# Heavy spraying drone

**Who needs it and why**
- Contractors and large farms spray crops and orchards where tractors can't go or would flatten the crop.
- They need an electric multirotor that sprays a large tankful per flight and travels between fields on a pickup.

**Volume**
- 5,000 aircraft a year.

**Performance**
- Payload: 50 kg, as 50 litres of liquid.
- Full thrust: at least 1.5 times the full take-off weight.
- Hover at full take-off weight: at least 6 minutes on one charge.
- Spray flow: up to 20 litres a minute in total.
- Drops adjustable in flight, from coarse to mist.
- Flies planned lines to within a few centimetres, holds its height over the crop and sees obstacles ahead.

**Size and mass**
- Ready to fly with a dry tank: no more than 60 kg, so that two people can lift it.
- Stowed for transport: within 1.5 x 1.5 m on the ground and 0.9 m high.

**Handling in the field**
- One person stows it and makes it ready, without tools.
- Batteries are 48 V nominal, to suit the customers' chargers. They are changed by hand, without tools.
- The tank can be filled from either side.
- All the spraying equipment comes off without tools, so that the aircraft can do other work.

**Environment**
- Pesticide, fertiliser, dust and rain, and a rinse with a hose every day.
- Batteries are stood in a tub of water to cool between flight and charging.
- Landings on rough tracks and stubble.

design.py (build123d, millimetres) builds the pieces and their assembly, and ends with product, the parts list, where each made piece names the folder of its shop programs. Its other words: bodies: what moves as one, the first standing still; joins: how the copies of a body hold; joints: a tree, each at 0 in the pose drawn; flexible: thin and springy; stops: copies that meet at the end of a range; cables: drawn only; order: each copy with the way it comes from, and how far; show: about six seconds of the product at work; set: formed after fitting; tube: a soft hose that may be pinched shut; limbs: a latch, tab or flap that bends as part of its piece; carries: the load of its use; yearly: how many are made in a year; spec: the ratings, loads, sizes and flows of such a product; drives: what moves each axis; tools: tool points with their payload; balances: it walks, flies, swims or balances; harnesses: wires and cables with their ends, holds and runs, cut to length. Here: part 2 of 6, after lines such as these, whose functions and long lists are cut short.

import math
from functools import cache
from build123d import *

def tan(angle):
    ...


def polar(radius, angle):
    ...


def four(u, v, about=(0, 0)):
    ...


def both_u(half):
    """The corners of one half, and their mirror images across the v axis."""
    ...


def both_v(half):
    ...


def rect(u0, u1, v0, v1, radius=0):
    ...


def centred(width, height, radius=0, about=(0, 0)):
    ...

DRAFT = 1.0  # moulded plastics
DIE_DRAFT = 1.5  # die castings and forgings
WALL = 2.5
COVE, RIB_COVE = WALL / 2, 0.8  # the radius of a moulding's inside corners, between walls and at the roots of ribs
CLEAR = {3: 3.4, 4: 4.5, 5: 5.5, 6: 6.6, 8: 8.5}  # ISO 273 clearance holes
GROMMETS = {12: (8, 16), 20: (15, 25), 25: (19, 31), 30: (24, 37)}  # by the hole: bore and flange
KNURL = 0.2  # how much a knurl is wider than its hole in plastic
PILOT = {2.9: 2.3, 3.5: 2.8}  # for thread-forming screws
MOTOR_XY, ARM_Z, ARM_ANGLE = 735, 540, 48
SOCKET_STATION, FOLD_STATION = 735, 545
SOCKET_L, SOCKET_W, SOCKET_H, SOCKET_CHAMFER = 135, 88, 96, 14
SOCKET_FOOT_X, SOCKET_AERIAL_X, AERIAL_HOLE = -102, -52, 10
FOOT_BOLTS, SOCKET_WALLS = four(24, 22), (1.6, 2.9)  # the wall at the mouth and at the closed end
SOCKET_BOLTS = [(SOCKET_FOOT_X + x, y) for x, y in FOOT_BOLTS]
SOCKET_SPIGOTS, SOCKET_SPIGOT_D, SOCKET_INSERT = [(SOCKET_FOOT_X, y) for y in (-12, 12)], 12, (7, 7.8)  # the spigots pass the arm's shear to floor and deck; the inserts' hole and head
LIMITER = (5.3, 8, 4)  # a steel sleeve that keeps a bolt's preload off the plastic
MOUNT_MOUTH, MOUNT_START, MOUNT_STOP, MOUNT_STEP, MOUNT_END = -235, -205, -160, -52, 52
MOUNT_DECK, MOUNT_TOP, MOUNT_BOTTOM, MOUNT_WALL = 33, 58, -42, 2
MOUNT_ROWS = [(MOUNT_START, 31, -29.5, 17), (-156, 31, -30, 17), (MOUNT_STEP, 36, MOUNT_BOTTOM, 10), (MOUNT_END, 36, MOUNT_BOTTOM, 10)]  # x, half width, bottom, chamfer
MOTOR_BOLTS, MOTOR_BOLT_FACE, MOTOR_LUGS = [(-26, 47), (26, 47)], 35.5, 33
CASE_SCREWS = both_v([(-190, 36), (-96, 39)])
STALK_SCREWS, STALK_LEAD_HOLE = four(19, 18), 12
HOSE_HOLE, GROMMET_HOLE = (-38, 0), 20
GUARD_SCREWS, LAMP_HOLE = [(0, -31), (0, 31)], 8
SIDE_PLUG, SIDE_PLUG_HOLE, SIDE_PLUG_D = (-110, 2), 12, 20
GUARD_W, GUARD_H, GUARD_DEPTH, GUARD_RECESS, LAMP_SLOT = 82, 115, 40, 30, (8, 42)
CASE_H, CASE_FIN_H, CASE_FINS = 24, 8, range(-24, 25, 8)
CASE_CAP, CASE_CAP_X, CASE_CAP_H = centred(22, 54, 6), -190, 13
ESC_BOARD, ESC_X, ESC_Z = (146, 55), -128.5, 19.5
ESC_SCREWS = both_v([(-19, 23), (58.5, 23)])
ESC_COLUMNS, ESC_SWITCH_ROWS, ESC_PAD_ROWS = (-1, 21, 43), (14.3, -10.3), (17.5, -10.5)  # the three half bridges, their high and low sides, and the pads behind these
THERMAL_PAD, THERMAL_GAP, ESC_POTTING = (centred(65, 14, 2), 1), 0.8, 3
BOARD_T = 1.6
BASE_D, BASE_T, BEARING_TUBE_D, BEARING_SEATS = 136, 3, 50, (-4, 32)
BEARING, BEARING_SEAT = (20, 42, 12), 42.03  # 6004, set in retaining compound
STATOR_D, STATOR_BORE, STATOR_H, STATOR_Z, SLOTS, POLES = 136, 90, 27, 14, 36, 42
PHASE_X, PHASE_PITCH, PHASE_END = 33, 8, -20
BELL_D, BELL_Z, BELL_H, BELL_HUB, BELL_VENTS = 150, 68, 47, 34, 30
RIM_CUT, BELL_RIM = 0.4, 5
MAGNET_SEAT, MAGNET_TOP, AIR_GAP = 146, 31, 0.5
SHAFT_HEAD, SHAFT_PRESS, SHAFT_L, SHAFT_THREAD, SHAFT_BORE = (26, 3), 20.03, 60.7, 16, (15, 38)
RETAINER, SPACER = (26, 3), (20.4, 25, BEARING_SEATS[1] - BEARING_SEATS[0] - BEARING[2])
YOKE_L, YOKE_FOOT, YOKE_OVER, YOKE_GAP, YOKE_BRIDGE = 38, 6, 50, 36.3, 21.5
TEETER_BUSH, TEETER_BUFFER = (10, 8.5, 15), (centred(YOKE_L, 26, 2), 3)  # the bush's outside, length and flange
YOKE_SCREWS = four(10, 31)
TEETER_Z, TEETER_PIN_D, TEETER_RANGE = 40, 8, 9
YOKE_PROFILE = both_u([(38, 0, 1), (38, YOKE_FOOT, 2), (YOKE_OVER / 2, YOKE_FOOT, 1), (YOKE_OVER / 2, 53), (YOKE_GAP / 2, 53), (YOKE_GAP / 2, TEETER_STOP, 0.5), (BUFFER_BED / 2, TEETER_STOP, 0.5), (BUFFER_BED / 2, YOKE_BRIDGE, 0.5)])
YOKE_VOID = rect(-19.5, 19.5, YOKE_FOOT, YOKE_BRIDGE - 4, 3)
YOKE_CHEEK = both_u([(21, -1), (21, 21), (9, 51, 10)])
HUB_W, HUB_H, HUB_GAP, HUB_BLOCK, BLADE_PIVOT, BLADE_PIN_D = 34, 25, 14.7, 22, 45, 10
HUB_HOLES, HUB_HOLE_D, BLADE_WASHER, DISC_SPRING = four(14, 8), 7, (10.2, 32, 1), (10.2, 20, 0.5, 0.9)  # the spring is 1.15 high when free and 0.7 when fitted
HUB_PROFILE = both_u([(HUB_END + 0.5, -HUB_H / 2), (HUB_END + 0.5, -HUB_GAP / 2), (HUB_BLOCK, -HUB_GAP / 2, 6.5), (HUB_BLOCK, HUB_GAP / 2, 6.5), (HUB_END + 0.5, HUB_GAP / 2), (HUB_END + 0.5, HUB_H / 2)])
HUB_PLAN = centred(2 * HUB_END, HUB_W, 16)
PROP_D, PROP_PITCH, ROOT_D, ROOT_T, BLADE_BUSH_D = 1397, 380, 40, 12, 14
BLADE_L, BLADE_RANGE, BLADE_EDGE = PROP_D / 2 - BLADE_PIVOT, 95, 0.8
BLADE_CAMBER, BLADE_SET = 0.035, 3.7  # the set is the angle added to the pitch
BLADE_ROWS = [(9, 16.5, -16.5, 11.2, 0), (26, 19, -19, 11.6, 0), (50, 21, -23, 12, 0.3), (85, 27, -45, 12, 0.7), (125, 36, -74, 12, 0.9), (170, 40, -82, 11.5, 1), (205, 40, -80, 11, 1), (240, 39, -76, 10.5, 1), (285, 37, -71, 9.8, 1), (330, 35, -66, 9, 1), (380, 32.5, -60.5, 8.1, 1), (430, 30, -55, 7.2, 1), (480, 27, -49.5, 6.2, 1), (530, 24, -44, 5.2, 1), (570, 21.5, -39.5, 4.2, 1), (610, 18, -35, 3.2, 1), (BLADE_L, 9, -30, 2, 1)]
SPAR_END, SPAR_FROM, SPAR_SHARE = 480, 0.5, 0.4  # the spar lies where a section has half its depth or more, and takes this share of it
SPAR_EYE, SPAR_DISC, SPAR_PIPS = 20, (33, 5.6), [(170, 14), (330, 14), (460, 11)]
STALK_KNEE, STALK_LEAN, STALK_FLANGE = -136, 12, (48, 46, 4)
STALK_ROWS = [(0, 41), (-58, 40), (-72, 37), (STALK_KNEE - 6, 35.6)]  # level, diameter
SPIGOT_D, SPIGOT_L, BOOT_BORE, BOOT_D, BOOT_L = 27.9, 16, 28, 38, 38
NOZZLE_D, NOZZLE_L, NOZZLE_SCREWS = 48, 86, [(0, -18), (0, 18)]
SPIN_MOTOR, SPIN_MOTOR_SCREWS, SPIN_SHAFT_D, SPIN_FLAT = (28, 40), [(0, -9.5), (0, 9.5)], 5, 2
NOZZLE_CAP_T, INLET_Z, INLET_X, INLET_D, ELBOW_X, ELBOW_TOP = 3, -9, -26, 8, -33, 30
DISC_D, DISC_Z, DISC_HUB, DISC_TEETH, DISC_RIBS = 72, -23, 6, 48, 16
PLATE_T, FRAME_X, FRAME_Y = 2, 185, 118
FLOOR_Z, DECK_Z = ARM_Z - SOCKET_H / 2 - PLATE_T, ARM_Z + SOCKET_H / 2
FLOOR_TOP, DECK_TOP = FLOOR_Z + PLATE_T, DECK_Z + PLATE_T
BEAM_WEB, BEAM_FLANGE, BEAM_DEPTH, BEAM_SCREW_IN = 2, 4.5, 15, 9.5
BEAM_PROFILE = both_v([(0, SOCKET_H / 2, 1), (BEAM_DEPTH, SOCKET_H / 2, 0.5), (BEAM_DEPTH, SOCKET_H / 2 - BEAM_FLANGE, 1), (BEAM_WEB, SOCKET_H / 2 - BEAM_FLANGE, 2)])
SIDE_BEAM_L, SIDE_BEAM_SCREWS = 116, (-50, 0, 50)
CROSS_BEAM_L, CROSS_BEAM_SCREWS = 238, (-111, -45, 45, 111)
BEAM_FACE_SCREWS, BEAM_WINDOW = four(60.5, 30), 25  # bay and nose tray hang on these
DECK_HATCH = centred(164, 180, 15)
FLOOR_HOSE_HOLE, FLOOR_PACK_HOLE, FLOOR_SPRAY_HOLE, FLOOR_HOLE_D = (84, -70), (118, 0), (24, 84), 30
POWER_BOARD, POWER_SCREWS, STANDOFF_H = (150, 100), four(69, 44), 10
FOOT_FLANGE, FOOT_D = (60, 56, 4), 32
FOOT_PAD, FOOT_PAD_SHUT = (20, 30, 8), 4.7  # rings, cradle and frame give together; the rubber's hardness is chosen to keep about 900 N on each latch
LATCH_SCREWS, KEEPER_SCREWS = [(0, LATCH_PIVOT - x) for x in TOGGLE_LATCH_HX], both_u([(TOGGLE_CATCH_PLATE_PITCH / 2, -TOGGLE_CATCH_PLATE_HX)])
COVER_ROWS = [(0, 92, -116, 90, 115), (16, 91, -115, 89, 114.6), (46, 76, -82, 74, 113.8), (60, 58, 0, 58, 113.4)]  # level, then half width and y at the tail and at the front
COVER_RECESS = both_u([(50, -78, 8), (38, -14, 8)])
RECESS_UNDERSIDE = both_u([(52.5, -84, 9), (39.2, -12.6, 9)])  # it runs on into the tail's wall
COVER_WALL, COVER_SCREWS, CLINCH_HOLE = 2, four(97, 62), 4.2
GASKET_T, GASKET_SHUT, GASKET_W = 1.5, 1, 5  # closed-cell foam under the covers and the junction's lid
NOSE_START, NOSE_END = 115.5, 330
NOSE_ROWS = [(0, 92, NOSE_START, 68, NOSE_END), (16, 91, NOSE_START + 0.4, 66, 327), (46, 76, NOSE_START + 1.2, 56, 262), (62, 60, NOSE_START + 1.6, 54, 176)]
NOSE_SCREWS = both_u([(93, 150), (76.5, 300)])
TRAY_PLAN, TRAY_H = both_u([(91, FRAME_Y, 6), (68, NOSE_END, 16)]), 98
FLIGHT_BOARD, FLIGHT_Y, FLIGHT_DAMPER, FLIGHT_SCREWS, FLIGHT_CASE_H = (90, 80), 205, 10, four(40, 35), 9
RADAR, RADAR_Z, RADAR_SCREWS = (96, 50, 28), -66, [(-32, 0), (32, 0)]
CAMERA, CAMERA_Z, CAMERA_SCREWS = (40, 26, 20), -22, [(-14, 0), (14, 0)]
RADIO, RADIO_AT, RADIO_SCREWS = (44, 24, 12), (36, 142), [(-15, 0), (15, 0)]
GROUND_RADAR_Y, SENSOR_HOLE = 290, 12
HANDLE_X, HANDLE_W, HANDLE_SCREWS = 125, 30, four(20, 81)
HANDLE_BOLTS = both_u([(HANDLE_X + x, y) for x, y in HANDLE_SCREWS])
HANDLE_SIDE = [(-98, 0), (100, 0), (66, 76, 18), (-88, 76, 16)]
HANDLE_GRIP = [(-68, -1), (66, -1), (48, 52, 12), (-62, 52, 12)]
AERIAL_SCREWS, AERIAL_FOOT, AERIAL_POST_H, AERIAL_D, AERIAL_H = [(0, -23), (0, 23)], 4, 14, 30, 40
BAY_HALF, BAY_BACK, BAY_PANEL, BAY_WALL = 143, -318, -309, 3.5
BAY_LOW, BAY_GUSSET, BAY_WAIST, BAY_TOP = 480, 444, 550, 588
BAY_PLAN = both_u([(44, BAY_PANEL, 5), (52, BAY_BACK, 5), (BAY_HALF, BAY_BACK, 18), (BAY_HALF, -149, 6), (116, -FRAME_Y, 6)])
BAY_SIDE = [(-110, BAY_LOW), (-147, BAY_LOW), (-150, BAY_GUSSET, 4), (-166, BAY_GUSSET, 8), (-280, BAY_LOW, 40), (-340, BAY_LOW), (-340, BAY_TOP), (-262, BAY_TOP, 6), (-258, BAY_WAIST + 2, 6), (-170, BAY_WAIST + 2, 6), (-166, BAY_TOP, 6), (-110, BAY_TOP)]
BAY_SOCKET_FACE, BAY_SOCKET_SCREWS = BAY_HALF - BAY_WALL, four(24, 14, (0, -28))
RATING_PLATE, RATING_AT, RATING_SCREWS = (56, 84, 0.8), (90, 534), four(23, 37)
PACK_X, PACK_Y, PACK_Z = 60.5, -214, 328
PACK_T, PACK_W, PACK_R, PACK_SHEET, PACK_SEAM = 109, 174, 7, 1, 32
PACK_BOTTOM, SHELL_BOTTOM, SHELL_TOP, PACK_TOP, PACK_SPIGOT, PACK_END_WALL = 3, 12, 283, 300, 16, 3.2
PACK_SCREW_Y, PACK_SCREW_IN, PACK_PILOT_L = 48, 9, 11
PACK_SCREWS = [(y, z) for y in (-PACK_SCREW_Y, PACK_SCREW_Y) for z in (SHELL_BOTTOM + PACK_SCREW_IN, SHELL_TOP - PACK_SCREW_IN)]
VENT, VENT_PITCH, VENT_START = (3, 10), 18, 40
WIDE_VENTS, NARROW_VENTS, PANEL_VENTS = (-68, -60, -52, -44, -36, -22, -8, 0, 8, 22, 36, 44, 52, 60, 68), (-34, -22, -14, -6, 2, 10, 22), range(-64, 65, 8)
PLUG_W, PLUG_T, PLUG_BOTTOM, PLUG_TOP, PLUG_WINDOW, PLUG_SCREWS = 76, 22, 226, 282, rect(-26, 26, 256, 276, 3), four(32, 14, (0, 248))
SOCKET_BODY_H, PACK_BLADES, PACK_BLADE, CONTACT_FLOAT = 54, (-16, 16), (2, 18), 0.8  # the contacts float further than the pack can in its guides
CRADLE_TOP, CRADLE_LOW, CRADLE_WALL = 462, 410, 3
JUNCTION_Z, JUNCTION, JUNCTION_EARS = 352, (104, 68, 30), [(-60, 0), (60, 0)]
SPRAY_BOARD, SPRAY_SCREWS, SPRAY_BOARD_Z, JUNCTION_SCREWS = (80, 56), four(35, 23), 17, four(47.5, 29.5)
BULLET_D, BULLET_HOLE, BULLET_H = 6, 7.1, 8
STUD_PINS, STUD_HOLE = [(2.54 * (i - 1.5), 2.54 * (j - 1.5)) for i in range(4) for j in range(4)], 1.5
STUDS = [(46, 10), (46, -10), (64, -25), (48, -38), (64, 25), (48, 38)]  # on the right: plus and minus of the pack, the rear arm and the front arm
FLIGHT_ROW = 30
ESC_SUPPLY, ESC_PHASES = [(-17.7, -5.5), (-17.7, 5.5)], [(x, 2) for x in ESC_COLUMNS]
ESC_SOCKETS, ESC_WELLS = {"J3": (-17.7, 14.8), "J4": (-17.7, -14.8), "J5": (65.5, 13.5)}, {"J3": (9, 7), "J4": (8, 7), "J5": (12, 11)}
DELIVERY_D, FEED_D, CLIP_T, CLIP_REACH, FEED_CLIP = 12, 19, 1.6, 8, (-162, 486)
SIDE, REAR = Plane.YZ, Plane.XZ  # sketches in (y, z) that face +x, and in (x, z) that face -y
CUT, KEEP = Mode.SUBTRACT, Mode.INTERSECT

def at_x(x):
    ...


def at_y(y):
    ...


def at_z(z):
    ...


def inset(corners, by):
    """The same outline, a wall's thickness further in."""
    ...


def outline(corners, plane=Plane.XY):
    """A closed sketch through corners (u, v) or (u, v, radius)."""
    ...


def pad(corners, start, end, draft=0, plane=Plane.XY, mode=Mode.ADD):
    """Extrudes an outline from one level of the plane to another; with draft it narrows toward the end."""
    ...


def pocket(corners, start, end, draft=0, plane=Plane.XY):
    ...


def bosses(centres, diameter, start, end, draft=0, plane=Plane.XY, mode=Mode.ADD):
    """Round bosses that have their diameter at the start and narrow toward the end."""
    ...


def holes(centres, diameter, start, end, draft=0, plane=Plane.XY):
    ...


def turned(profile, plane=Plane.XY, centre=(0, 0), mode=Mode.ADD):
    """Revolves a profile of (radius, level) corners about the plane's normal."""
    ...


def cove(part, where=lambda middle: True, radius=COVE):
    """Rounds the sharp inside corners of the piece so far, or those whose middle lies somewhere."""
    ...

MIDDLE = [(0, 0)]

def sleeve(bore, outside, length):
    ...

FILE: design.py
def plug_seat(side):
    """On the mount's flank, with z out of it."""
    (x0, half0, *_), (x1, half1, *_), (x, z) = *MOUNT_ROWS[1:3], SIDE_PLUG
    taper = (half1 - half0) / (x1 - x0)
    return Plane((x, side * (half0 + taper * (x - x0) + (z - MOUNT_DECK) * tan(DRAFT)), z), z_dir=(-taper, side, -tan(DRAFT))).location


@cache
def make_side_plug():
    r, head = SIDE_PLUG_HOLE / 2, SIDE_PLUG_D / 2
    with BuildPart() as part:
        turned([(0, 5), (head, 5, 3), (head, 0), (r, 0), (r, -MOUNT_WALL), (r + 1, -MOUNT_WALL), (r - 1, -4), (r - 2, -4), (r - 2, 2), (0, 2)])
    return part.part


CASE_PLAN = both_v([(MOUNT_START, MOUNT_ROWS[0][1], 5), MOUNT_ROWS[1][:2], (MOUNT_STEP - 0.3, MOUNT_ROWS[2][1], 3)])


def in_case(centres):
    """Points of the controller board, which hangs face down in its case."""
    return [(ESC_X + x, -y) for x, y in centres]


ESC_PADS = in_case([(ESC_COLUMNS[1], y) for y in ESC_PAD_ROWS])


@cache
def make_controller_case():
    plan, screws = CASE_PLAN, in_case(ESC_SCREWS)
    with BuildPart() as part:
        pad(plan, 0, CASE_H, DIE_DRAFT)
        fillet(part.edges().group_by(Axis.Z)[-1], 2)
        for x, y in CASE_SCREWS:
            pad(centred(11, 14, 5, (x, y - math.copysign(2, y))), 0, 3, 3)
        for y in CASE_FINS:
            loft([outline(rect(-178, -82, y - 1.3, y + 1.3, 1), at_z(CASE_H - 0.5)), outline(rect(-176, -85, y - 0.8, y + 0.8, 0.6), at_z(CASE_H + CASE_FIN_H))], ruled=True)
        pocket(inset(plan, 2), 0, CASE_H - WALL, DIE_DRAFT)
        bosses(screws, 7.5, CASE_H - 1, ESC_Z, 3)
        for x, y in ESC_PADS:  # lands for the thermal pads
            pad(THERMAL_PAD[0], ESC_Z + THERMAL_GAP, CASE_H - 1, -5, Plane((x, y, 0)))
        bosses(screws, 9.6, CASE_H - 1, CASE_H + 5, 3)
        holes(screws, PILOT[2.9] + 0.25, ESC_Z, ESC_Z + 7, 1.5)
        holes(CASE_SCREWS, CLEAR[4], 0, 3, -2)
    return part.part


@cache
def make_controller_cap():
    with BuildPart() as part:
        pad(CASE_CAP, 0, CASE_CAP_H, 10)
        fillet(part.edges().group_by(Axis.Z)[-1], 2.5)
        pocket(inset(CASE_CAP, COVER_WALL), 0, CASE_CAP_H - COVER_WALL, 10)
        cove(part, radius=COVER_WALL / 2)
    return part.part


def bare_board(size, screws, *more):
    """A circuit board with its larger holes, given as (centres, diameter)."""
    with BuildPart() as part:
        extrude(outline(centred(*size, 3)), BOARD_T)
        for centres, diameter in ((screws, 3.2), *more):
            if centres:
                holes(centres, diameter, 0, BOARD_T)
    return part.part


@cache
def make_controller_board():
    return bare_board(ESC_BOARD, ESC_SCREWS, (ESC_SUPPLY + ESC_PHASES, BULLET_HOLE))


@cache
def make_bullet_socket():
    r = BULLET_HOLE / 2 - 0.05
    with BuildPart() as part:
        turned([(0, -BOARD_T), (r, -BOARD_T), (r, 0), (4, 0), (4, BULLET_H), (BULLET_D / 2, BULLET_H), (BULLET_D / 2, -1), (0, -1)])
    return part.part


@cache
def make_controller_potting():
    """Poured into the upturned case until it covers the board; dams keep it from the sockets and the screws."""
    face, screws = ESC_Z - BOARD_T - ESC_POTTING, in_case(ESC_SCREWS)
    with BuildPart() as part:
        pad(inset(CASE_PLAN, 1.5), face, CASE_H - 1)
        add(make_controller_case(), mode=CUT)
        pocket(centred(*ESC_BOARD, 3, (ESC_X, 0)), ESC_Z - BOARD_T, ESC_Z)
        for x, y in ESC_PADS:
            pocket(inset(THERMAL_PAD[0], -0.3), ESC_Z, CASE_H, plane=Plane((x, y, 0)))
        for size, centre in zip(ESC_WELLS.values(), in_case(ESC_SOCKETS.values())):
            pocket(centred(*size, 1, centre), face, ESC_Z)
        holes(in_case(ESC_SUPPLY + ESC_PHASES), 8, face, ESC_Z)
        holes(screws, 5.6, face, ESC_Z)
    return part.part


@cache
def make_thermal_pad():
    with BuildPart() as part:
        extrude(outline(THERMAL_PAD[0]), THERMAL_PAD[1])
    return part.part


@cache
def make_end_guard():
    rim, recess = centred(GUARD_W, GUARD_H, 20), centred(54, 92, 14)
    with BuildPart() as room:
        pad(inset(rim, COVER_WALL), 0, GUARD_DEPTH - WALL, 4, SIDE)
        fillet(room.edges().group_by(Axis.X)[-1], 7 - WALL)
        pocket(inset(recess, -WALL - 0.3), GUARD_DEPTH, GUARD_RECESS - WALL, 30, SIDE)
    with BuildPart() as part:
        pad(rim, 0, GUARD_DEPTH, 4, SIDE)
        fillet(part.edges().group_by(Axis.X)[-1], 7)
        pocket(recess, GUARD_DEPTH, GUARD_RECESS, 30, SIDE)
        add(room.part, mode=CUT)
        bosses(GUARD_SCREWS, 13.5, GUARD_RECESS - 1, 0, DRAFT, SIDE)
        cove(part)
        holes(GUARD_SCREWS, 9.5, GUARD_RECESS, WALL, DRAFT, SIDE)
        holes(GUARD_SCREWS, CLEAR[4], 0, WALL, plane=SIDE)
        pocket(centred(*LAMP_SLOT, 3), GUARD_RECESS, GUARD_RECESS - WALL, plane=SIDE)
    return part.part


@cache
def make_arm_lamp():
    with BuildPart() as part:
        pad(centred(16, 46, 3), 0, -6, plane=SIDE)
        pad(inset(centred(*LAMP_SLOT, 3), 0.2), 0, 2, plane=SIDE)
    return part.part


# ---------------------------------------------------------------- rotor motor


@cache
def base_casting():
    low, top, stock = BEARING_SEATS[0], BEARING_SEATS[1] + BEARING[2], 0.4
    seat, ring, tube = BEARING_SEAT / 2, STATOR_BORE / 2, BEARING_TUBE_D / 2
    with BuildPart() as part:
        turned([(seat - stock, low), (tube - 0.2, low), (tube, 0), (BASE_D / 2, 0), (BASE_D / 2 - 0.2, BASE_T), (ring + 2.4, BASE_T, 1), (ring + 2, STATOR_Z + stock), (ring + 0.9, STATOR_Z + stock), (ring + 0.3, STATOR_Z + STATOR_H), (ring - 2, STATOR_Z + STATOR_H), (ring - 3, BASE_T, 1.5), (tube + 0.3, BASE_T, 1.5), (tube - 0.7, top), (seat - stock, top), (seat - 0.8, top - BEARING[2] + stock), (19, top - BEARING[2] + stock), (18.5, low + BEARING[2] - stock), (seat - 0.8, low + BEARING[2] - stock)])
        for angle in range(30, 360, 60):
            pad(rect(tube - 2, ring - 1, -1.6, 1.6), 1, 30, DIE_DRAFT, Plane.XY.rotated((0, 0, angle)))
        for angle in range(0, 360, 30):
            pocket(rect(51, 63, -9, 9, 4), BASE_T, 0, 3, Plane.XY.rotated((0, 0, angle)))
        # the way of the phase leads
        pocket(rect(28, 49, -13.5, 13.5, 3), top, BASE_T + 1, DIE_DRAFT)
        pocket(rect(28, 39.5, -12.4, 12.4, 3), BASE_T, 0, 3)
        for side in (-1, 1):
            for x, _ in MOTOR_BOLTS:
                pad(centred(18, 7, 2, (x, side * (MOTOR_LUGS - 3.5))), 0, -18, DRAFT)
    return part.part


@cache
def make_motor_base():
    low, top, seat = BEARING_SEATS[0], BEARING_SEATS[1] + BEARING[2], BEARING_SEAT / 2
    ring, ring_top = STATOR_BORE / 2, STATOR_Z + STATOR_H
    with BuildPart() as part:
        add(base_casting())
        for mouth, way in ((low, 1), (top, -1)):
            turned([(0, mouth), (seat + 0.5, mouth), (seat, mouth + way * 0.5), (seat, mouth + way * BEARING[2]), (0, mouth + way * BEARING[2])], mode=CUT)
        turned([(ring, STATOR_Z), (ring + 5, STATOR_Z), (ring + 5, ring_top), (ring - 0.5, ring_top), (ring, ring_top - 0.5)], mode=CUT)
        turned(rect(BASE_D / 2 - RIM_CUT, BASE_D / 2 + 1, 0, BASE_T), mode=CUT)
        holes([(x, z - MOUNT_TOP) for x, z in MOTOR_BOLTS], 6, -40, 40, plane=REAR)
    return part.part


@cache
def make_stator():
    with BuildPart() as part:
        with BuildSketch():
            Circle(STATOR_D / 2)
            Circle(STATOR_BORE / 2 + 0.03, mode=CUT)
            with PolarLocations(61, SLOTS, 180 / SLOTS):
                Rectangle(20, 1.6, mode=CUT)
        extrude(amount=STATOR_H)
        with Locations((0, 0, STATOR_H / 2)), PolarLocations(58.5, SLOTS):
            Box(14, 7, STATOR_H + 10)
        for k in (-1, 0, 1):
            pad(rect(PHASE_X, 53, k * PHASE_PITCH - 2.5, k * PHASE_PITCH + 2.5), -1, -6)
        bosses([(PHASE_X, k * PHASE_PITCH) for k in (-1, 0, 1)], 6.5, -0.5, PHASE_END)
    return part.part


@cache
def make_magnet_ring():
    with BuildPart() as part:
        with BuildSketch():
            Circle(MAGNET_SEAT / 2 - 0.03)
            Circle(STATOR_D / 2 + AIR_GAP, mode=CUT)
            with PolarLocations(STATOR_D / 2 + AIR_GAP, POLES):
                Rectangle(4, 1.5, mode=CUT)
        extrude(amount=STATOR_H)
    return part.part


def bell_room():
    """The profile of the bell's hollow, as cast."""
    return [(0, 0), (MAGNET_SEAT / 2 - 0.25, 0), (MAGNET_SEAT / 2 - 0.95, 38, 1), (66, 38.5), (65, 42, 1), (45, BELL_H - 3), (0, BELL_H - 3)]


@cache
def bell_casting():
    r = BELL_D / 2
    with BuildPart() as part:
        turned([(0, 0), (r, 0), (r - 0.7, 40.5, 1.5), (69.5, 41), (68, 44.6, 1.5), (45, BELL_H), (0, BELL_H)])
        turned(bell_room(), mode=CUT)
        turned([(0, BELL_HUB - 0.4), (13, BELL_HUB - 0.4), (13.2, BELL_HUB + 1), (15, BELL_HUB + 2), (15.5, BELL_H - 1), (0, BELL_H - 1)])
        for angle in range(0, 360, 36):  # fan vanes
            pad(rect(14, 63, -1.2, 1.2), 44.5, 38.5, 3, Plane.XY.rotated((0, 0, angle)))
        bosses(YOKE_SCREWS, 10.5, BELL_H - 1, BELL_H - 10, 3)
        vent = extrude(outline(centred(7.8, 9.6, 1.3)), 10, taper=3.5, mode=Mode.PRIVATE)
        with Locations((0, 0, 47.5)), PolarLocations(67.2, BELL_VENTS, 6):
            add(vent, rotation=(180, 0, 0), mode=CUT)
        holes(MIDDLE, BEARING[0] - 0.7, BELL_HUB - 1, BELL_H, DIE_DRAFT)
    return part.part


@cache
def make_motor_bell():
    seat, bore = MAGNET_SEAT / 2, BEARING[0] / 2
    with BuildPart() as part:
        add(bell_casting())
        turned([(0, 0), (seat + 0.5, 0), (seat, 0.5), (seat, MAGNET_TOP), (20, MAGNET_TOP), (20, BELL_HUB), (bore + 0.5, BELL_HUB), (bore, BELL_HUB + 0.5), (bore, BELL_H), (0, BELL_H)], mode=CUT)
        turned(rect(BELL_D / 2 - RIM_CUT, BELL_D / 2 + 1, 0, BELL_RIM), mode=CUT)
        holes(YOKE_SCREWS, 5, BELL_H, BELL_H - 11)
    return part.part


def shaft_profile(stock=0):
    """From the tip to the head, whose underside is at 0; the stock is left for grinding."""
    r, press, hub = BEARING[0] / 2 + stock, SHAFT_PRESS / 2 + stock, BELL_HUB - BELL_H
    return [(r - 0.5, -SHAFT_L), (r, 0.5 - SHAFT_L), (r, hub), (press, hub + 0.5), (press, 0), (SHAFT_HEAD[0] / 2 - 0.02, 0), (SHAFT_HEAD[0] / 2 - 0.02, SHAFT_HEAD[1])]


@cache
def make_motor_shaft():
    with BuildPart() as part:
        turned([(0, -SHAFT_L), *shaft_profile(), (0, SHAFT_HEAD[1])])
        holes(MIDDLE, 6.8, -SHAFT_L, SHAFT_HEAD[1])
        holes(MIDDLE, 8, -SHAFT_L, SHAFT_THREAD - SHAFT_L)
        r, floor = SHAFT_BORE[0] / 2, SHAFT_HEAD[1] - SHAFT_BORE[1]
        turned([(0, SHAFT_HEAD[1]), (r, SHAFT_HEAD[1]), (r, floor), (0, floor - r * tan(20))], mode=CUT)
    return part.part


@cache
def make_bearing_spacer():
    return sleeve(*SPACER)


@cache
def make_shaft_retainer():
    return sleeve(CLEAR[8], *RETAINER)


@cache
def bearing_ring(bore, outside, width=BEARING[2]):
    with BuildPart() as part:
        turned(rect(bore / 2, outside / 2, 0, width, width / 20))
    return part.part


# ---------------------------------------------------------------- propeller


@cache
def make_hub_yoke():
    with BuildPart() as part:
        extrude(outline(YOKE_PROFILE, SIDE), YOKE_L / 2, both=True)
        extrude(outline(YOKE_VOID, SIDE), YOKE_L / 2, both=True, mode=CUT)
        extrude(outline(YOKE_CHEEK, REAR), YOKE_OVER, both=True, mode=KEEP)
        holes([(0, TEETER_Z)], TEETER_PIN_D, -YOKE_OVER, YOKE_OVER, plane=REAR)
        holes(MIDDLE, SHAFT_HEAD[0], 0, SHAFT_HEAD[1] + 0.2)
        holes(YOKE_SCREWS, CLEAR[5], 0, YOKE_FOOT)
    return part.part


@cache
def make_teeter_buffer():
    with BuildPart() as part:
        extrude(outline(TEETER_BUFFER[0]), TEETER_BUFFER[1])
    return part.part


@cache
def make_propeller_hub():
    with BuildPart() as part:
        extrude(outline(HUB_PROFILE, REAR), HUB_W / 2, both=True)
        extrude(outline(HUB_PLAN), HUB_H, both=True, mode=KEEP)
        holes(MIDDLE, TEETER_BUSH[0], -HUB_W, HUB_W, plane=REAR)
        holes([(-BLADE_PIVOT, 0), (BLADE_PIVOT, 0)], BLADE_PIN_D, -HUB_H, HUB_H)
        holes(HUB_HOLES, HUB_HOLE_D, -HUB_H, HUB_H)
    return part.part


def blade_slope(x, twist):
    return twist * (PROP_PITCH / (2 * math.pi * (x + BLADE_PIVOT)) + tan(BLADE_SET))


def blade_depth(angle, thick, twist):
    """From the nose at 0 to the tail at 180. It is greatest a fifth behind the nose, so that lift hardly twists the blade; at the root the section turns into an oval."""
    fullness = lambda c, s: s * (1 + c) ** (1.5 * twist)
    return BLADE_EDGE + (thick - BLADE_EDGE) * fullness(*polar(1, angle)) / max(fullness(*polar(1, a)) for a in range(45, 91, 5))


def aerofoil(x, lead, trail, thick, twist, first=0, last=180, share=1):
    """A cambered section with blunt edges, or a part of its chord and depth."""
    chord, slope, top, under = lead - trail, blade_slope(x, twist), [], []
    for k in range(13):
        angle = first + (last - first) * k / 12
        c, s = polar(1, angle)
        y = trail + chord * (1 + c) / 2
        for skin, side in ((top, 1), (under, -1)):
            skin.append((y, y * slope + BLADE_CAMBER * twist * chord * s * s + side * share * blade_depth(angle, thick, twist) / 2))
    with BuildSketch(at_x(x)) as section:
        with BuildLine():
            Spline(*top)
            Line(top[-1], under[-1])
            Spline(*reversed(under))
            Line(under[0], top[0])
        make_face()
    return section.sketch


@cache
def blade_form():
    with BuildPart() as part:
        loft([aerofoil(*row) for row in BLADE_ROWS])
        turned([(0, -ROOT_T / 2), (ROOT_D / 2 - 0.3, -ROOT_T / 2, 1), (ROOT_D / 2, 0), (ROOT_D / 2 - 0.3, ROOT_T / 2, 1), (0, ROOT_T / 2)], Plane.XY.rotated((0, 0, 180)))
        holes(MIDDLE, BLADE_BUSH_D, -ROOT_T, ROOT_T)
        pocket(rect(-ROOT_D, 0.15 - ROOT_D / 2, -5, 5), -5, 5)  # a flat for the gate
    return part.part


@cache
def spar_form():
    (d, t), eye, sections = SPAR_DISC, SPAR_EYE / 2, []
    for row in BLADE_ROWS:
        if row[0] <= SPAR_END:
            thick = [angle for angle in range(181) if blade_depth(angle, *row[3:]) > SPAR_FROM * row[3]]
            sections.append(aerofoil(*row, thick[0], thick[-1], SPAR_SHARE))
    with BuildPart() as part:
        loft(sections)
        turned(both_v([(0, ROOT_T / 2), (eye - 0.1, ROOT_T / 2), (eye, t / 2), (d / 2 - 0.1, t / 2), (d / 2, 0)]), Plane.XY.rotated((0, 0, 180)))
        for side in (-1, 1):  # a flat for the gate
            split(bisect_by=Plane((0.4 - d / 2, 0, 0), z_dir=(1, 0, side * tan(DRAFT))))
    return part.part


@cache
def make_spar_ccw():
    """The first of a blade's two shots, which keep its thick section free of voids. Eye and pips centre it in the second mould."""
    with BuildPart() as part:
        add(blade_form())
        bosses(SPAR_PIPS, 3, -30, 30, mode=KEEP)
        add(spar_form())
        holes(MIDDLE, BLADE_BUSH_D, -ROOT_T, ROOT_T)
    return part.part


@cache
def make_spar_cw():
    with BuildPart() as part:
        mirror(make_spar_ccw(), Plane.XZ)
    return part.part


@cache
def make_blade_ccw():
    with BuildPart() as part:
        add(blade_form())
        add(spar_form(), mode=CUT)
        holes(SPAR_PIPS, 3, -30, 30)
    return part.part


@cache
def make_blade_cw():
    with BuildPart() as part:
        mirror(make_blade_ccw(), Plane.XZ)
    return part.part


# ---------------------------------------------------------------- atomizer

KNEE = Plane(Pos(0, 0, STALK_KNEE) * Rot(0, -STALK_LEAN, 0))


def stalk_body(wall=0):
    """The stalk down to its slanted knee, or with a wall the room in it."""
    with BuildPart() as part:
        top = 1 if wall else -1
        turned([(0, top), *[(d / 2 - wall, z or top) for z, d in STALK_ROWS], (0, STALK_ROWS[-1][0])])
        split(bisect_by=KNEE.offset(wall))
        if wall:
            bosses([(1.6, 0)], 21.5, STALK_KNEE + 8, STALK_KNEE - 22, DRAFT)
        else:
            bosses(MIDDLE, SPIGOT_D, 1, -SPIGOT_L, plane=KNEE)
    return part.part


@cache
def make_atomizer_stalk():
    width, depth, t = STALK_FLANGE
    with BuildPart() as part:
        add(stalk_body())
        loft([outline(rect(k - width / 2, width / 2 - k, k / 2 - t - 0.17, 0), at_y(y)) for y, k in ((-depth / 2, 0.45), (0, 0), (depth / 2, 0.45))], ruled=True)
        for reach in (-1.5, 1.5):  # gussets
            pad(both_u([(16, -74), (25, -56, 5), (25, -46), (23, -2)]), 0, reach, 3, REAR)
        add(stalk_body(WALL), mode=CUT)
        holes(STALK_SCREWS, CLEAR[4] + 0.2, 0, -t - 1, DRAFT)
    return part.part


@cache
def make_atomizer_boot():
    return sleeve(BOOT_BORE, BOOT_D, BOOT_L)


def nozzle_profile(wall=0):
    r = SPIGOT_D / 2 - wall
    return [(0, SPIGOT_L), (r - 0.15, SPIGOT_L), (r, -wall), (BOOT_D / 2 - wall, -wall), (NOZZLE_D / 2 - 1 - wall, -36, 30), (NOZZLE_D / 2 - wall, -NOZZLE_L), (0, -NOZZLE_L)]


@cache
def make_atomizer_housing():
    with BuildPart() as part:
        turned(nozzle_profile())
        with BuildPart(mode=CUT):
            turned(nozzle_profile(WALL))
            for _, y in NOZZLE_SCREWS:
                pocket(centred(6.4, 10, 2.8, (0, y + math.copysign(2, y))), -NOZZLE_L, 0, -0.5)
        for _, y in NOZZLE_SCREWS:
            pocket(centred(2.8, 10, 1.3, (0, y + math.copysign(4.6, y))), 12 - NOZZLE_L, 0, -0.5)
        holes(NOZZLE_SCREWS, PILOT[2.9], -NOZZLE_L, 9 - NOZZLE_L, 0.5)
    return part.part


@cache
def make_atomizer_cap():
    r = NOZZLE_D / 2
    with BuildPart() as part:
        turned([(0, 0), (r, 0), (r - 0.3, -16), (r - 2.1, -16), (r - 2.4, -NOZZLE_CAP_T, RIB_COVE), (0, -NOZZLE_CAP_T)])
        loft([outline(both_u([(6.2, INLET_Z - 6.5, 6), (6.6, 0)]), plane) for plane in (at_x(INLET_X), Plane((-5, 0, 0), x_dir=(0, 1, 0), z_dir=(1, 0, -tan(DRAFT))))], ruled=True)
        holes([(0, INLET_Z)], INLET_D + 0.1, INLET_X, -8, plane=SIDE)
        holes([(-11.5, 0)], 6, -17, INLET_Z, DRAFT)
        holes(MIDDLE, 8, 0, -NOZZLE_CAP_T)
        holes(SPIN_MOTOR_SCREWS + NOZZLE_SCREWS, CLEAR[3], 0, -NOZZLE_CAP_T)
    return part.part


@cache
def make_atomizer_motor():
    with BuildPart() as part:
        turned([(3.05, 0), (SPIN_MOTOR[0] / 2, 0), (SPIN_MOTOR[0] / 2, SPIN_MOTOR[1], 2), (0, SPIN_MOTOR[1]), (0, 35), (3.05, 35)])
        holes(SPIN_MOTOR_SCREWS, 3, 0, 6)
    return part.part


@cache
def make_atomizer_spindle():
    with BuildPart() as part:
        turned([(0, 34.9), (3, 34.9), (3, DISC_Z + DISC_HUB), (SPIN_SHAFT_D / 2, DISC_Z + DISC_HUB), (SPIN_SHAFT_D / 2, DISC_Z + 1), (2, DISC_Z + 1), (2, DISC_Z - 6), (0, DISC_Z - 6)])
        pocket(rect(SPIN_FLAT, 5, -5, 5), DISC_Z, DISC_Z + DISC_HUB)
    return part.part


def flatted_hole(diameter, flat, start, end):
    with BuildSketch(at_z(start)) as hole:
        Circle(diameter / 2)
        with Locations((flat + diameter / 2, 0)):
            Rectangle(diameter, diameter, mode=CUT)
    extrude(hole.sketch, abs(end - start), dir=(0, 0, end - start), taper=-0.6, mode=CUT)

@cache
def make_atomizer_disc():
    with BuildPart() as part:
        extrude(outline([polar(DISC_D / 2 - 1.5 * (k % 2), k * 180 / DISC_TEETH) for k in range(2 * DISC_TEETH)]), 2)
        with BuildSketch(at_z(2)), PolarLocations(24, DISC_RIBS):
            Rectangle(19, 1.2)
        extrude(amount=2)
        bosses(MIDDLE, 10, 2, DISC_HUB, DRAFT)
        flatted_hole(SPIN_SHAFT_D + 0.05, SPIN_FLAT + 0.03, 0, DISC_HUB)
    return part.part


@cache
def make_hose_elbow():
    with BuildPart() as part:
        pad(rect(ELBOW_X - 6, INLET_X, -6, 6, 2), INLET_Z - 6, INLET_Z + 12)
        bosses([(0, INLET_Z)], INLET_D, INLET_X, INLET_X + 9, plane=SIDE)
        bosses([(ELBOW_X, 0)], 13, INLET_Z + 12, ELBOW_TOP)
        holes([(ELBOW_X, 0)], 6.5, INLET_Z - 3.5, ELBOW_TOP)
        holes([(0, INLET_Z)], 6, ELBOW_X, INLET_X + 9, plane=SIDE)
    return part.part


@cache
def grommet(hole):
    """For a 2 mm panel, which lies between z = 0 and 2."""
    (bore, flange), r = (d / 2 for d in GROMMETS[hole]), hole / 2
    with BuildPart() as part:
        turned([(bore, -2), (flange, -2, 1.5), (flange, 0), (r, 0), (r, 2), (flange, 2), (flange, 4, 1.5), (bore, 4)])
    return part.part


# ---------------------------------------------------------------- centre frame


def on_socket(x, y):
    """A point of the front right socket, in the frame's plan."""
    along, across = polar(x - SOCKET_STATION, ARM_ANGLE), polar(y, ARM_ANGLE + 90)
    return MOTOR_XY + along[0] + across[0], MOTOR_XY + along[1] + across[1]


def plate_outline(reach):
    flat = SOCKET_W / 2 - SOCKET_CHAMFER
    quarter = [(FRAME_X, 60, 6), (*on_socket(-118, -flat), 6), (*on_socket(reach, -flat), 10), (*on_socket(reach, flat), 10), (*on_socket(-118, flat), 6), (121, FRAME_Y, 6)]
    return both_v(both_u(quarter))


FLOOR_OUTLINE, DECK_OUTLINE = plate_outline(-66), plate_outline(-24)
FRAME_BOLTS = [p for bolt in SOCKET_BOLTS for p in four(*on_socket(*bolt))]
FRAME_SPIGOTS, SPIGOT_HOLE = [p for spigot in SOCKET_SPIGOTS for p in four(*on_socket(*spigot))], SOCKET_SPIGOT_D + 0.2
BEAM_SCREWS = both_u([(FRAME_X - BEAM_SCREW_IN, y) for y in SIDE_BEAM_SCREWS]) + both_v([(x, FRAME_Y - BEAM_SCREW_IN) for x in CROSS_BEAM_SCREWS])
FLOOR_HOLES, FEED_HOLES = [FLOOR_SPRAY_HOLE, *both_u([FLOOR_HOSE_HOLE])], both_u([FLOOR_PACK_HOLE])
AERIAL_BOLTS = both_u([on_socket(SOCKET_AERIAL_X, y) for _, y in AERIAL_SCREWS])


@cache
def make_floor_plate():
    with BuildPart() as part:
        extrude(outline(FLOOR_OUTLINE), PLATE_T)
        holes(FRAME_BOLTS, CLEAR[5], 0, PLATE_T)
        holes(FRAME_SPIGOTS, SPIGOT_HOLE, 0, PLATE_T)
        holes(BEAM_SCREWS, CLEAR[4], 0, PLATE_T)
        holes(POWER_SCREWS, CLEAR[3], 0, PLATE_T)
        holes(FLOOR_HOLES, GROMMET_HOLE, 0, PLATE_T)
        holes(FEED_HOLES, FLOOR_HOLE_D, 0, PLATE_T)
    return part.part


@cache
def make_deck_plate():
    with BuildPart() as part:
        extrude(outline(DECK_OUTLINE), PLATE_T)
        pocket(DECK_HATCH, 0, PLATE_T)
        holes(FRAME_BOLTS, CLEAR[5], 0, PLATE_T)
        holes(FRAME_SPIGOTS, SPIGOT_HOLE, 0, PLATE_T)
        holes(BEAM_SCREWS, CLEAR[4], 0, PLATE_T)
        holes(HANDLE_BOLTS, CLEAR[4], 0, PLATE_T)
        holes(both_u([on_socket(SOCKET_AERIAL_X, 0)]), AERIAL_HOLE, 0, PLATE_T)
        holes(AERIAL_BOLTS, CLEAR[3], 0, PLATE_T)
        holes(COVER_SCREWS, CLINCH_HOLE, 0, PLATE_T)
    return part.part


def beam(length, screws):
    extrude(outline(BEAM_PROFILE, SIDE), length / 2, both=True)
    holes([(x, BEAM_SCREW_IN) for x in screws], 4, -SOCKET_H, SOCKET_H)


@cache
def make_side_beam():
    with BuildPart() as part:
        beam(SIDE_BEAM_L, SIDE_BEAM_SCREWS)
        holes(LATCH_SCREWS, CLEAR[5], 0, -BEAM_WEB, plane=REAR)
    return part.part


@cache
def make_cross_beam():
    with BuildPart() as part:
        beam(CROSS_BEAM_L, CROSS_BEAM_SCREWS)
        holes(BEAM_FACE_SCREWS, CLEAR[5], 0, -BEAM_WEB, plane=REAR)
        holes(MIDDLE, BEAM_WINDOW, 0, -BEAM_WEB, plane=REAR)
    return part.part


@cache
def make_platform_foot():
    length, t = FLOOR_Z - CRADLE_TOP - FOOT_PAD_SHUT, FOOT_FLANGE[2]
    with BuildPart() as part:
        pad(centred(*FOOT_FLANGE[:2], 7), 0, -t, 2)
        bosses(MIDDLE, FOOT_D + 1, 0, -length, DRAFT)
        chamfer(part.edges().group_by(Axis.Z)[0], 1)
        holes(MIDDLE, FOOT_D - 6, 0, 3.5 - length, DRAFT)
        cove(part, radius=t / 2)
        holes(FOOT_BOLTS, LIMITER[1] - KNURL, 0, -t)
    return part.part


@cache
def make_foot_pad():
    return sleeve(*FOOT_PAD)


@cache
def make_power_board():
    pins = [(x + u, y + v) for x, y in both_u(STUDS) for u, v in STUD_PINS]
    return bare_board(POWER_BOARD, POWER_SCREWS, (pins, STUD_HOLE))


# ---------------------------------------------------------------- covers and nose


def hood(rows, wall=0, mode=Mode.ADD):
    """A faceted hood through its rows, or with a wall the room under it."""
    levels = [rows[0][0], *[row[0] - wall * k for row, k in zip(rows[1:], (0.3, 0.7, 1))]]
    plans = [inset(both_u([(row[1], row[2], 12), (row[3], row[4], 12)]), wall * k) for row, k in zip(rows, (1, 1, 0.9, 0.8))]
    loft([outline(plan, at_z(z)) for plan, z in zip(plans, levels)], ruled=True, mode=mode)


def screw_ears(centres, start, end):
    for x, y in centres:
        pad(centred(13, 11, 4, (x - math.copysign(1.5, x), y)), start, end, 2)


def tray_wall(z):
    """The thickness of the nose tray's drafted wall, at a level below its rim."""
    return 2.2 - z * tan(0.55)


def bay_wall(z):
    return BAY_WALL - abs(z - BAY_WAIST) * tan(0.5)


@cache
def make_top_cover():
    floor = COVER_ROWS[2][0] - 1
    with BuildPart() as part:
        hood(COVER_ROWS)
        pocket(COVER_RECESS, floor, floor + 16, -20)
        cove(part, lambda p: abs(p.Z - floor) < 0.1, COVER_WALL / 2)
        screw_ears(COVER_SCREWS, 0, 3)
        with BuildPart(mode=CUT):
            hood(COVER_ROWS, COVER_WALL)
            pocket(RECESS_UNDERSIDE, floor - COVER_WALL, floor + 16, -20)
        cove(part, lambda p: p.Z > floor + 1, COVER_WALL / 2)
        holes(COVER_SCREWS, CLEAR[3], 0, 3)
    return part.part


@cache
def make_nose_cover():
    with BuildPart() as part:
        hood(NOSE_ROWS)
        screw_ears(NOSE_SCREWS, 0, 3)
        hood(NOSE_ROWS, COVER_WALL, CUT)
        cove(part, lambda p: p.Z > NOSE_ROWS[2][0] + 1, 0.6)
        holes(NOSE_SCREWS, CLEAR[3], 0, 3)
    return part.part


def gasket_rim(plan, screws, head=None):
    """A cover's foot, from the tail to the front, with an ear at each screw, and notches that clear screw heads at both ends."""
    (x0, y0, _), (x1, y1, _) = plan
    flank = lambda y: x0 + (x1 - x0) * (y - y0) / (y1 - y0)
    ears = [corner for x, y in sorted(screws, key=lambda screw: screw[1]) if x > 0 for corner in ((flank(y - 5.5), y - 5.5), (x + 5, y - 5.5, 3), (x + 5, y + 5.5, 3), (flank(y + 5.5), y + 5.5))]
    tail, front = inset(both_u(plan), GASKET_W)[:2]
    notch = lambda y: [(head[0] - 6, y), (head[0] - 3, math.copysign(head[1] + 4, y), 2), (head[0] + 3, math.copysign(head[1] + 4, y), 2), (head[0] + 6, y)] if head else []
    return both_u([plan[0], *ears, plan[1]]), both_u([*notch(tail[1]), tail, front, *notch(front[1])[::-1]]), screws


def hood_foot(rows):
    return [(*rows[0][1:3], 12), (*rows[0][3:], 12)]


NOSE_GASKET = gasket_rim(hood_foot(NOSE_ROWS), NOSE_SCREWS)
TOP_GASKET = gasket_rim(hood_foot(COVER_ROWS), COVER_SCREWS, (CROSS_BEAM_SCREWS[2], FRAME_Y - BEAM_SCREW_IN))
JUNCTION_GASKET = centred(*JUNCTION[:2], 6), centred(JUNCTION[0] - 2 * GASKET_W, JUNCTION[1] - 2 * GASKET_W, 11), JUNCTION_SCREWS


def make_gasket(rim, opening, screws):
    with BuildPart() as part:
        pad(rim, 0, GASKET_T)
        pocket(opening, 0, GASKET_T)
        holes(screws, CLEAR[3], 0, GASKET_T)
    return part.part


FLIGHT_POSTS, RADIO_BOLTS = [(x, y + FLIGHT_Y) for x, y in FLIGHT_SCREWS], [(RADIO_AT[0] + x, RADIO_AT[1] + y) for x, y in RADIO_SCREWS]


@cache
def make_nose_tray():
    lean, floor = TRAY_H * tan(DRAFT), WALL - TRAY_H
    low_plan = [(x - math.copysign(lean, x), y, r) for x, y, r in TRAY_PLAN]
    with BuildPart() as part:
        loft([outline(TRAY_PLAN), outline(low_plan, at_z(-TRAY_H))], ruled=True)
        screw_ears(NOSE_SCREWS, 0, -3)
        bosses(NOSE_SCREWS, 6.5, -1, -9, DRAFT)
        loft([outline(inset(TRAY_PLAN, tray_wall(0))), outline(inset(low_plan, tray_wall(floor)), at_z(floor))], ruled=True, mode=CUT)
        cove(part, lambda p: p.Z < floor + 1)
        holes(FLIGHT_POSTS + RADIO_BOLTS, CLEAR[3], -TRAY_H, floor)
        holes(NOSE_SCREWS, PILOT[2.9], 0, -9, 0.5)
        beam_z = ARM_Z - DECK_TOP
        holes([(x, z + beam_z) for x, z in BEAM_FACE_SCREWS], CLEAR[5], -FRAME_Y, -FRAME_Y - 5, plane=REAR)
        holes([(0, beam_z)], GROMMETS[BEAM_WINDOW][1] + 2, -FRAME_Y, -FRAME_Y - 5, plane=REAR)
        for screws, level in ((RADAR_SCREWS, RADAR_Z), (CAMERA_SCREWS, CAMERA_Z)):
            holes([(x, level) for x, _ in screws], CLEAR[3], -NOSE_END, 5 - NOSE_END, plane=REAR)
            holes([(0, level)], SENSOR_HOLE, -NOSE_END, 5 - NOSE_END, plane=REAR)
        holes([(x, GROUND_RADAR_Y) for x, _ in RADAR_SCREWS], CLEAR[3], -TRAY_H, floor)
        holes([(0, GROUND_RADAR_Y)], SENSOR_HOLE, -TRAY_H, floor)
    return part.part


@cache
def make_flight_board():
    return bare_board(FLIGHT_BOARD, FLIGHT_SCREWS)


@cache
def make_flight_case():
    """A finned lid over the flight board, about the board's top face, with a slot over each row of sockets."""
    rim, skirt = centred(FLIGHT_BOARD[0] + 8, FLIGHT_BOARD[1] + 8, 6), -6
    with BuildPart() as part:
        pad(rim, skirt, FLIGHT_CASE_H, 2)
        fillet(part.edges().group_by(Axis.Z)[-1], 1.5)
        for y in range(-15, 16, 6):
            pad(centred(70, 2.2, 0.9, (0, y)), FLIGHT_CASE_H, FLIGHT_CASE_H + 4, 4)
        pocket(inset(rim, 2), skirt, FLIGHT_CASE_H - 2, 2.5)
        bosses(FLIGHT_SCREWS, 10.5, FLIGHT_CASE_H - 1, 0, 6)
        holes(FLIGHT_SCREWS, 6.8, FLIGHT_CASE_H, 2, 3)
        holes(FLIGHT_SCREWS, CLEAR[3], 2, 0, 3)
        for y in (-FLIGHT_ROW, FLIGHT_ROW):
            pocket(centred(62, 12, 2, (0, y)), FLIGHT_CASE_H, FLIGHT_CASE_H - 2, 3)
    return part.part


def sensor(size, screws):
    pad(centred(*size[:2], 8), 0, size[2], 6)
    holes(screws, 3, 0, 7)


@cache
def make_radar():
    with BuildPart() as part:
        sensor(RADAR, RADAR_SCREWS)
        fillet(part.edges().group_by(Axis.Z)[-1], 4)
    return part.part


@cache
def make_radio():
    with BuildPart() as part:
        sensor(RADIO, RADIO_SCREWS)
    return part.part


@cache
def make_camera():
    with BuildPart() as part:
        sensor(CAMERA, CAMERA_SCREWS)
        turned([(0, CAMERA[2]), (8, CAMERA[2]), (8, CAMERA[2] + 7), (6, CAMERA[2] + 7), (5, CAMERA[2] + 5), (0, CAMERA[2] + 6)])
    return part.part


def handle_skin(wall=0):
    half, top = HANDLE_W / 2, HANDLE_SIDE[2][1]
    side = [(c[0], 0 if k < 2 else c[1], *c[2:]) for k, c in enumerate(inset(HANDLE_SIDE, wall))]
    with BuildPart() as part:
        extrude(outline(side, SIDE), half, both=True)
        extrude(outline(both_u([(half - wall, 0), (half - wall - (top + 4) * tan(1.5), top + 4)]), REAR), 120, both=True, mode=KEEP)
        fillet([e for e in part.edges() if e.center().Z > 1 and abs(e.center().X) > 1], 5 - wall)
    return part.part


@cache
def make_carrying_handle():
    with BuildPart() as part:
        add(handle_skin())
        for _, y in HANDLE_SCREWS[:2]:
            pad(centred(51, 16, 6, (0, y)), 0, 4, 2)
        add(handle_skin(WALL), mode=CUT)
        extrude(outline(HANDLE_GRIP, SIDE), HANDLE_W, both=True, mode=CUT)
        holes(HANDLE_SCREWS, CLEAR[4] + 0.1, 4, 0, DRAFT)
    return part.part


@cache
def make_aerial_post():
    with BuildPart() as part:
        pad(centred(20, 56, 9), 0, AERIAL_FOOT, 2)
        turned([(0, 0), (19, 0), (18, AERIAL_POST_H, 2), (0, AERIAL_POST_H)])
        holes(MIDDLE, 32, 0, AERIAL_POST_H - 3, 4)
        cove(part, lambda p: p.Z > AERIAL_FOOT + 1)
        holes(MIDDLE, 8.4, AERIAL_POST_H - 3, AERIAL_POST_H)
        holes(AERIAL_SCREWS, CLEAR[3] + 0.1, 0, AERIAL_FOOT, DRAFT)
    return part.part


@cache
def make_rtk_aerial():
    with BuildPart() as part:
        turned([(0, -8), (4, -8), (4, 0), (AERIAL_D / 2, 0), (AERIAL_D / 2 - 1, AERIAL_H, 3), (0, AERIAL_H)])
    return part.part


# ---------------------------------------------------------------- battery bay


@cache
def make_battery_bay():
    socket_top = PACK_Z + PLUG_BOTTOM
    guide_x, guide_y = PACK_X - PACK_T / 2 - 0.3, PACK_W / 2 + 0.3
    ribs = [rect(-1.9, 1.9, BAY_PANEL + 1, -FRAME_Y - 1), *[centred(2 * guide_x, 3, 0, (0, PACK_Y + y)) for y in (-29, 29)]]
    for side in (-1, 1):
        for x in (PACK_X - 18, PACK_X + 18):
            ribs.append(rect(side * x - 1.5, side * x + 1.5, PACK_Y + guide_y, -FRAME_Y - 1))
            ribs.append(rect(side * x - 1.5, side * x + 1.5, (BAY_BACK if x > 52 else BAY_PANEL) + 1, PACK_Y - guide_y))
        for y in (-42, 42):
            ribs.append(rect(*sorted((side * (PACK_X + PACK_T / 2 + 0.3), side * (BAY_HALF - 1))), PACK_Y + y - 1.6, PACK_Y + y + 1.6))
    with BuildPart() as part:
        pad(BAY_PLAN, BAY_GUSSET, BAY_TOP)
        for end in (BAY_GUSSET, BAY_TOP):
            pocket(inset(BAY_PLAN, BAY_WALL), BAY_WAIST, end, -0.5)
        with BuildPart():
            for rib in ribs:
                for end in (BAY_LOW + 22 * (abs(rib[0][0]) > 100) + 2, BAY_TOP - 26):
                    pad(rib, BAY_WAIST, end, 0.5)
        cove(part, lambda p: BAY_LOW + 25 < p.Z < BAY_TOP - 27)
        extrude(outline(BAY_SIDE, SIDE), 2 * BAY_HALF, both=True, mode=KEEP)
        # the grip across the recess at the back
        pocket(both_u([(40, BAY_TOP - 22, 4), (42, BAY_TOP + 1)]), -BAY_PANEL - 6, -BAY_PANEL + 2, plane=REAR)
        loft([outline(both_u([(50, BAY_BACK - 11, 6), (62, BAY_BACK + 1), (56, BAY_BACK + 1), (48, BAY_BACK - 6.6 - k, 3)]), at_z(z)) for z, k in ((BAY_TOP - 11, 0), (BAY_TOP, 0.3))], ruled=True)
        with BuildPart():
            for y, _ in BAY_SOCKET_SCREWS[::2]:
                for side, beside in four(1, 6.5):
                    pad(centred(2.2, 44, 1, (PACK_Y + y + beside, socket_top - 28)), side * BAY_HALF, side * (BAY_HALF + 2), 5, SIDE)
        for side in (-1, 1):
            screws = [*[(PACK_Y + y, socket_top + z) for y, z in BAY_SOCKET_SCREWS], FEED_CLIP]
            holes(screws, CLEAR[4] + 0.1, side * BAY_HALF, side * BAY_SOCKET_FACE, DRAFT, SIDE)
            holes([(side * RATING_AT[0] + x, RATING_AT[1] + z) for x, z in RATING_SCREWS], CLEAR[3], -BAY_BACK, -BAY_BACK - 4, plane=REAR)
        holes([(x, ARM_Z + z) for x, z in BEAM_FACE_SCREWS], CLEAR[5], FRAME_Y, FRAME_Y + 5, plane=REAR)
    return part.part


@cache
def make_rating_plate():
    with BuildPart() as part:
        extrude(outline(centred(*RATING_PLATE[:2], 3)), RATING_PLATE[2])
        holes(RATING_SCREWS, 3.2, 0, RATING_PLATE[2])
    return part.part


@cache
def make_pack_socket():
    """About the pack's axis, with its top at 0."""
    back, blade_x = BAY_SOCKET_FACE - PACK_X, PACK_T / 2 + PLUG_T / 2
    with BuildPart() as part:
        pad(rect(PACK_T / 2 + 4.5, back - 0.04, -35, 35, 2), 0, -SOCKET_BODY_H, -0.5)
        for y in PACK_BLADES:
            pad(centred(*PACK_BLADE, 0.8, (blade_x, y)), 0, 20)
        holes(BAY_SOCKET_SCREWS, 4, back + 1, back - 9, plane=SIDE)
    return part.part


# ---------------------------------------------------------------- packs


def vents(columns, rows):
    return [(u, VENT_START + VENT_PITCH * (row + k % 2 / 2)) for k, u in enumerate(columns) for row in range(rows)]


def cut_vents(centres, plane, start, end):
    with BuildSketch(plane.offset(start)) as slots, Locations(*centres):
        SlotOverall(VENT[1], VENT[0], rotation=90)
    extrude(slots.sketch, end - start, dir=plane.z_dir, mode=CUT)


def pack_wrap(x0, x1):
    with BuildSketch(at_z(SHELL_BOTTOM)) as wrap:
        RectangleRounded(PACK_T, PACK_W, PACK_R)
        RectangleRounded(PACK_T - 2 * PACK_SHEET, PACK_W - 2 * PACK_SHEET, PACK_R - PACK_SHEET, mode=CUT)
        with Locations(((x0 + x1) / 2, 0)):
            Rectangle(x1 - x0, 2 * PACK_W, mode=KEEP)
    extrude(wrap.sketch, SHELL_TOP - SHELL_BOTTOM)


@cache
def make_pack_shell():
    with BuildPart() as part:
        pack_wrap(-PACK_T, PACK_SEAM - 0.3)
        holes(PACK_SCREWS, 3.2, -PACK_T, 0, plane=SIDE)
        cut_vents(vents(WIDE_VENTS, 11), SIDE, -PACK_T / 2 - 1, -PACK_T / 2 + 2)
        cut_vents(vents(NARROW_VENTS, 11), REAR, -PACK_W, PACK_W)
    return part.part


@cache
def make_pack_panel():
    with BuildPart() as part:
        pack_wrap(PACK_SEAM + 0.3, PACK_T)
        holes(PACK_SCREWS + PLUG_SCREWS, 3.2, 0, PACK_T, plane=SIDE)
        pocket(PLUG_WINDOW, 0, PACK_T, plane=SIDE)
        cut_vents(vents(PANEL_VENTS, 10), SIDE, PACK_T / 2 - 2, PACK_T / 2 + 1)
    return part.part


def pack_end(part, face, shoulder):
    """A tray from its closed face to the shoulder, with a spigot that goes on into the shell."""
    way, plan = math.copysign(1, shoulder - face), centred(PACK_T, PACK_W, PACK_R)
    rim = shoulder + way * PACK_SPIGOT
    pad(plan, shoulder, face, 0.5)
    pad(inset(plan, PACK_SHEET + 0.02), shoulder, rim, 0.5)
    pocket(inset(plan, PACK_END_WALL), rim, face + way * WALL, 0.5)
    cove(part, in_pack_end)
    for side, y in four(1, PACK_SCREW_Y):
        pad(both_v([(side * (PACK_T / 2 - 2), 2.9), (side * (PACK_T / 2 - 9.8), 2.9, 2)]), face + way, rim, 0.5, Plane((0, y, 0)))


def in_pack_end(p):
    return abs(p.X) < PACK_T / 2 - PACK_END_WALL and abs(p.Y) < PACK_W / 2 - PACK_END_WALL


def pack_pilots(screw_z):
    for side in (-1, 1):
        holes([(y, screw_z) for y in (-PACK_SCREW_Y, PACK_SCREW_Y)], PILOT[2.9], side * PACK_T / 2, side * (PACK_T / 2 - PACK_PILOT_L), plane=SIDE)


@cache
def make_pack_base():
    with BuildPart() as part:
        pack_end(part, PACK_BOTTOM, SHELL_BOTTOM)
        for y in (-64, -22, 22, 64):  # the can stands on these ribs
            pad(centred(PACK_T - 5, 1.8, 0, (0, y)), PACK_BOTTOM + 1, SHELL_BOTTOM + PACK_SPIGOT, 0.5)
        cove(part, in_pack_end, RIB_COVE)
        pack_pilots(SHELL_BOTTOM + PACK_SCREW_IN)
        holes([(0, y) for y in (-74, -43, 0, 43, 74)], 8, PACK_BOTTOM, PACK_BOTTOM + WALL)  # drains
    return part.part
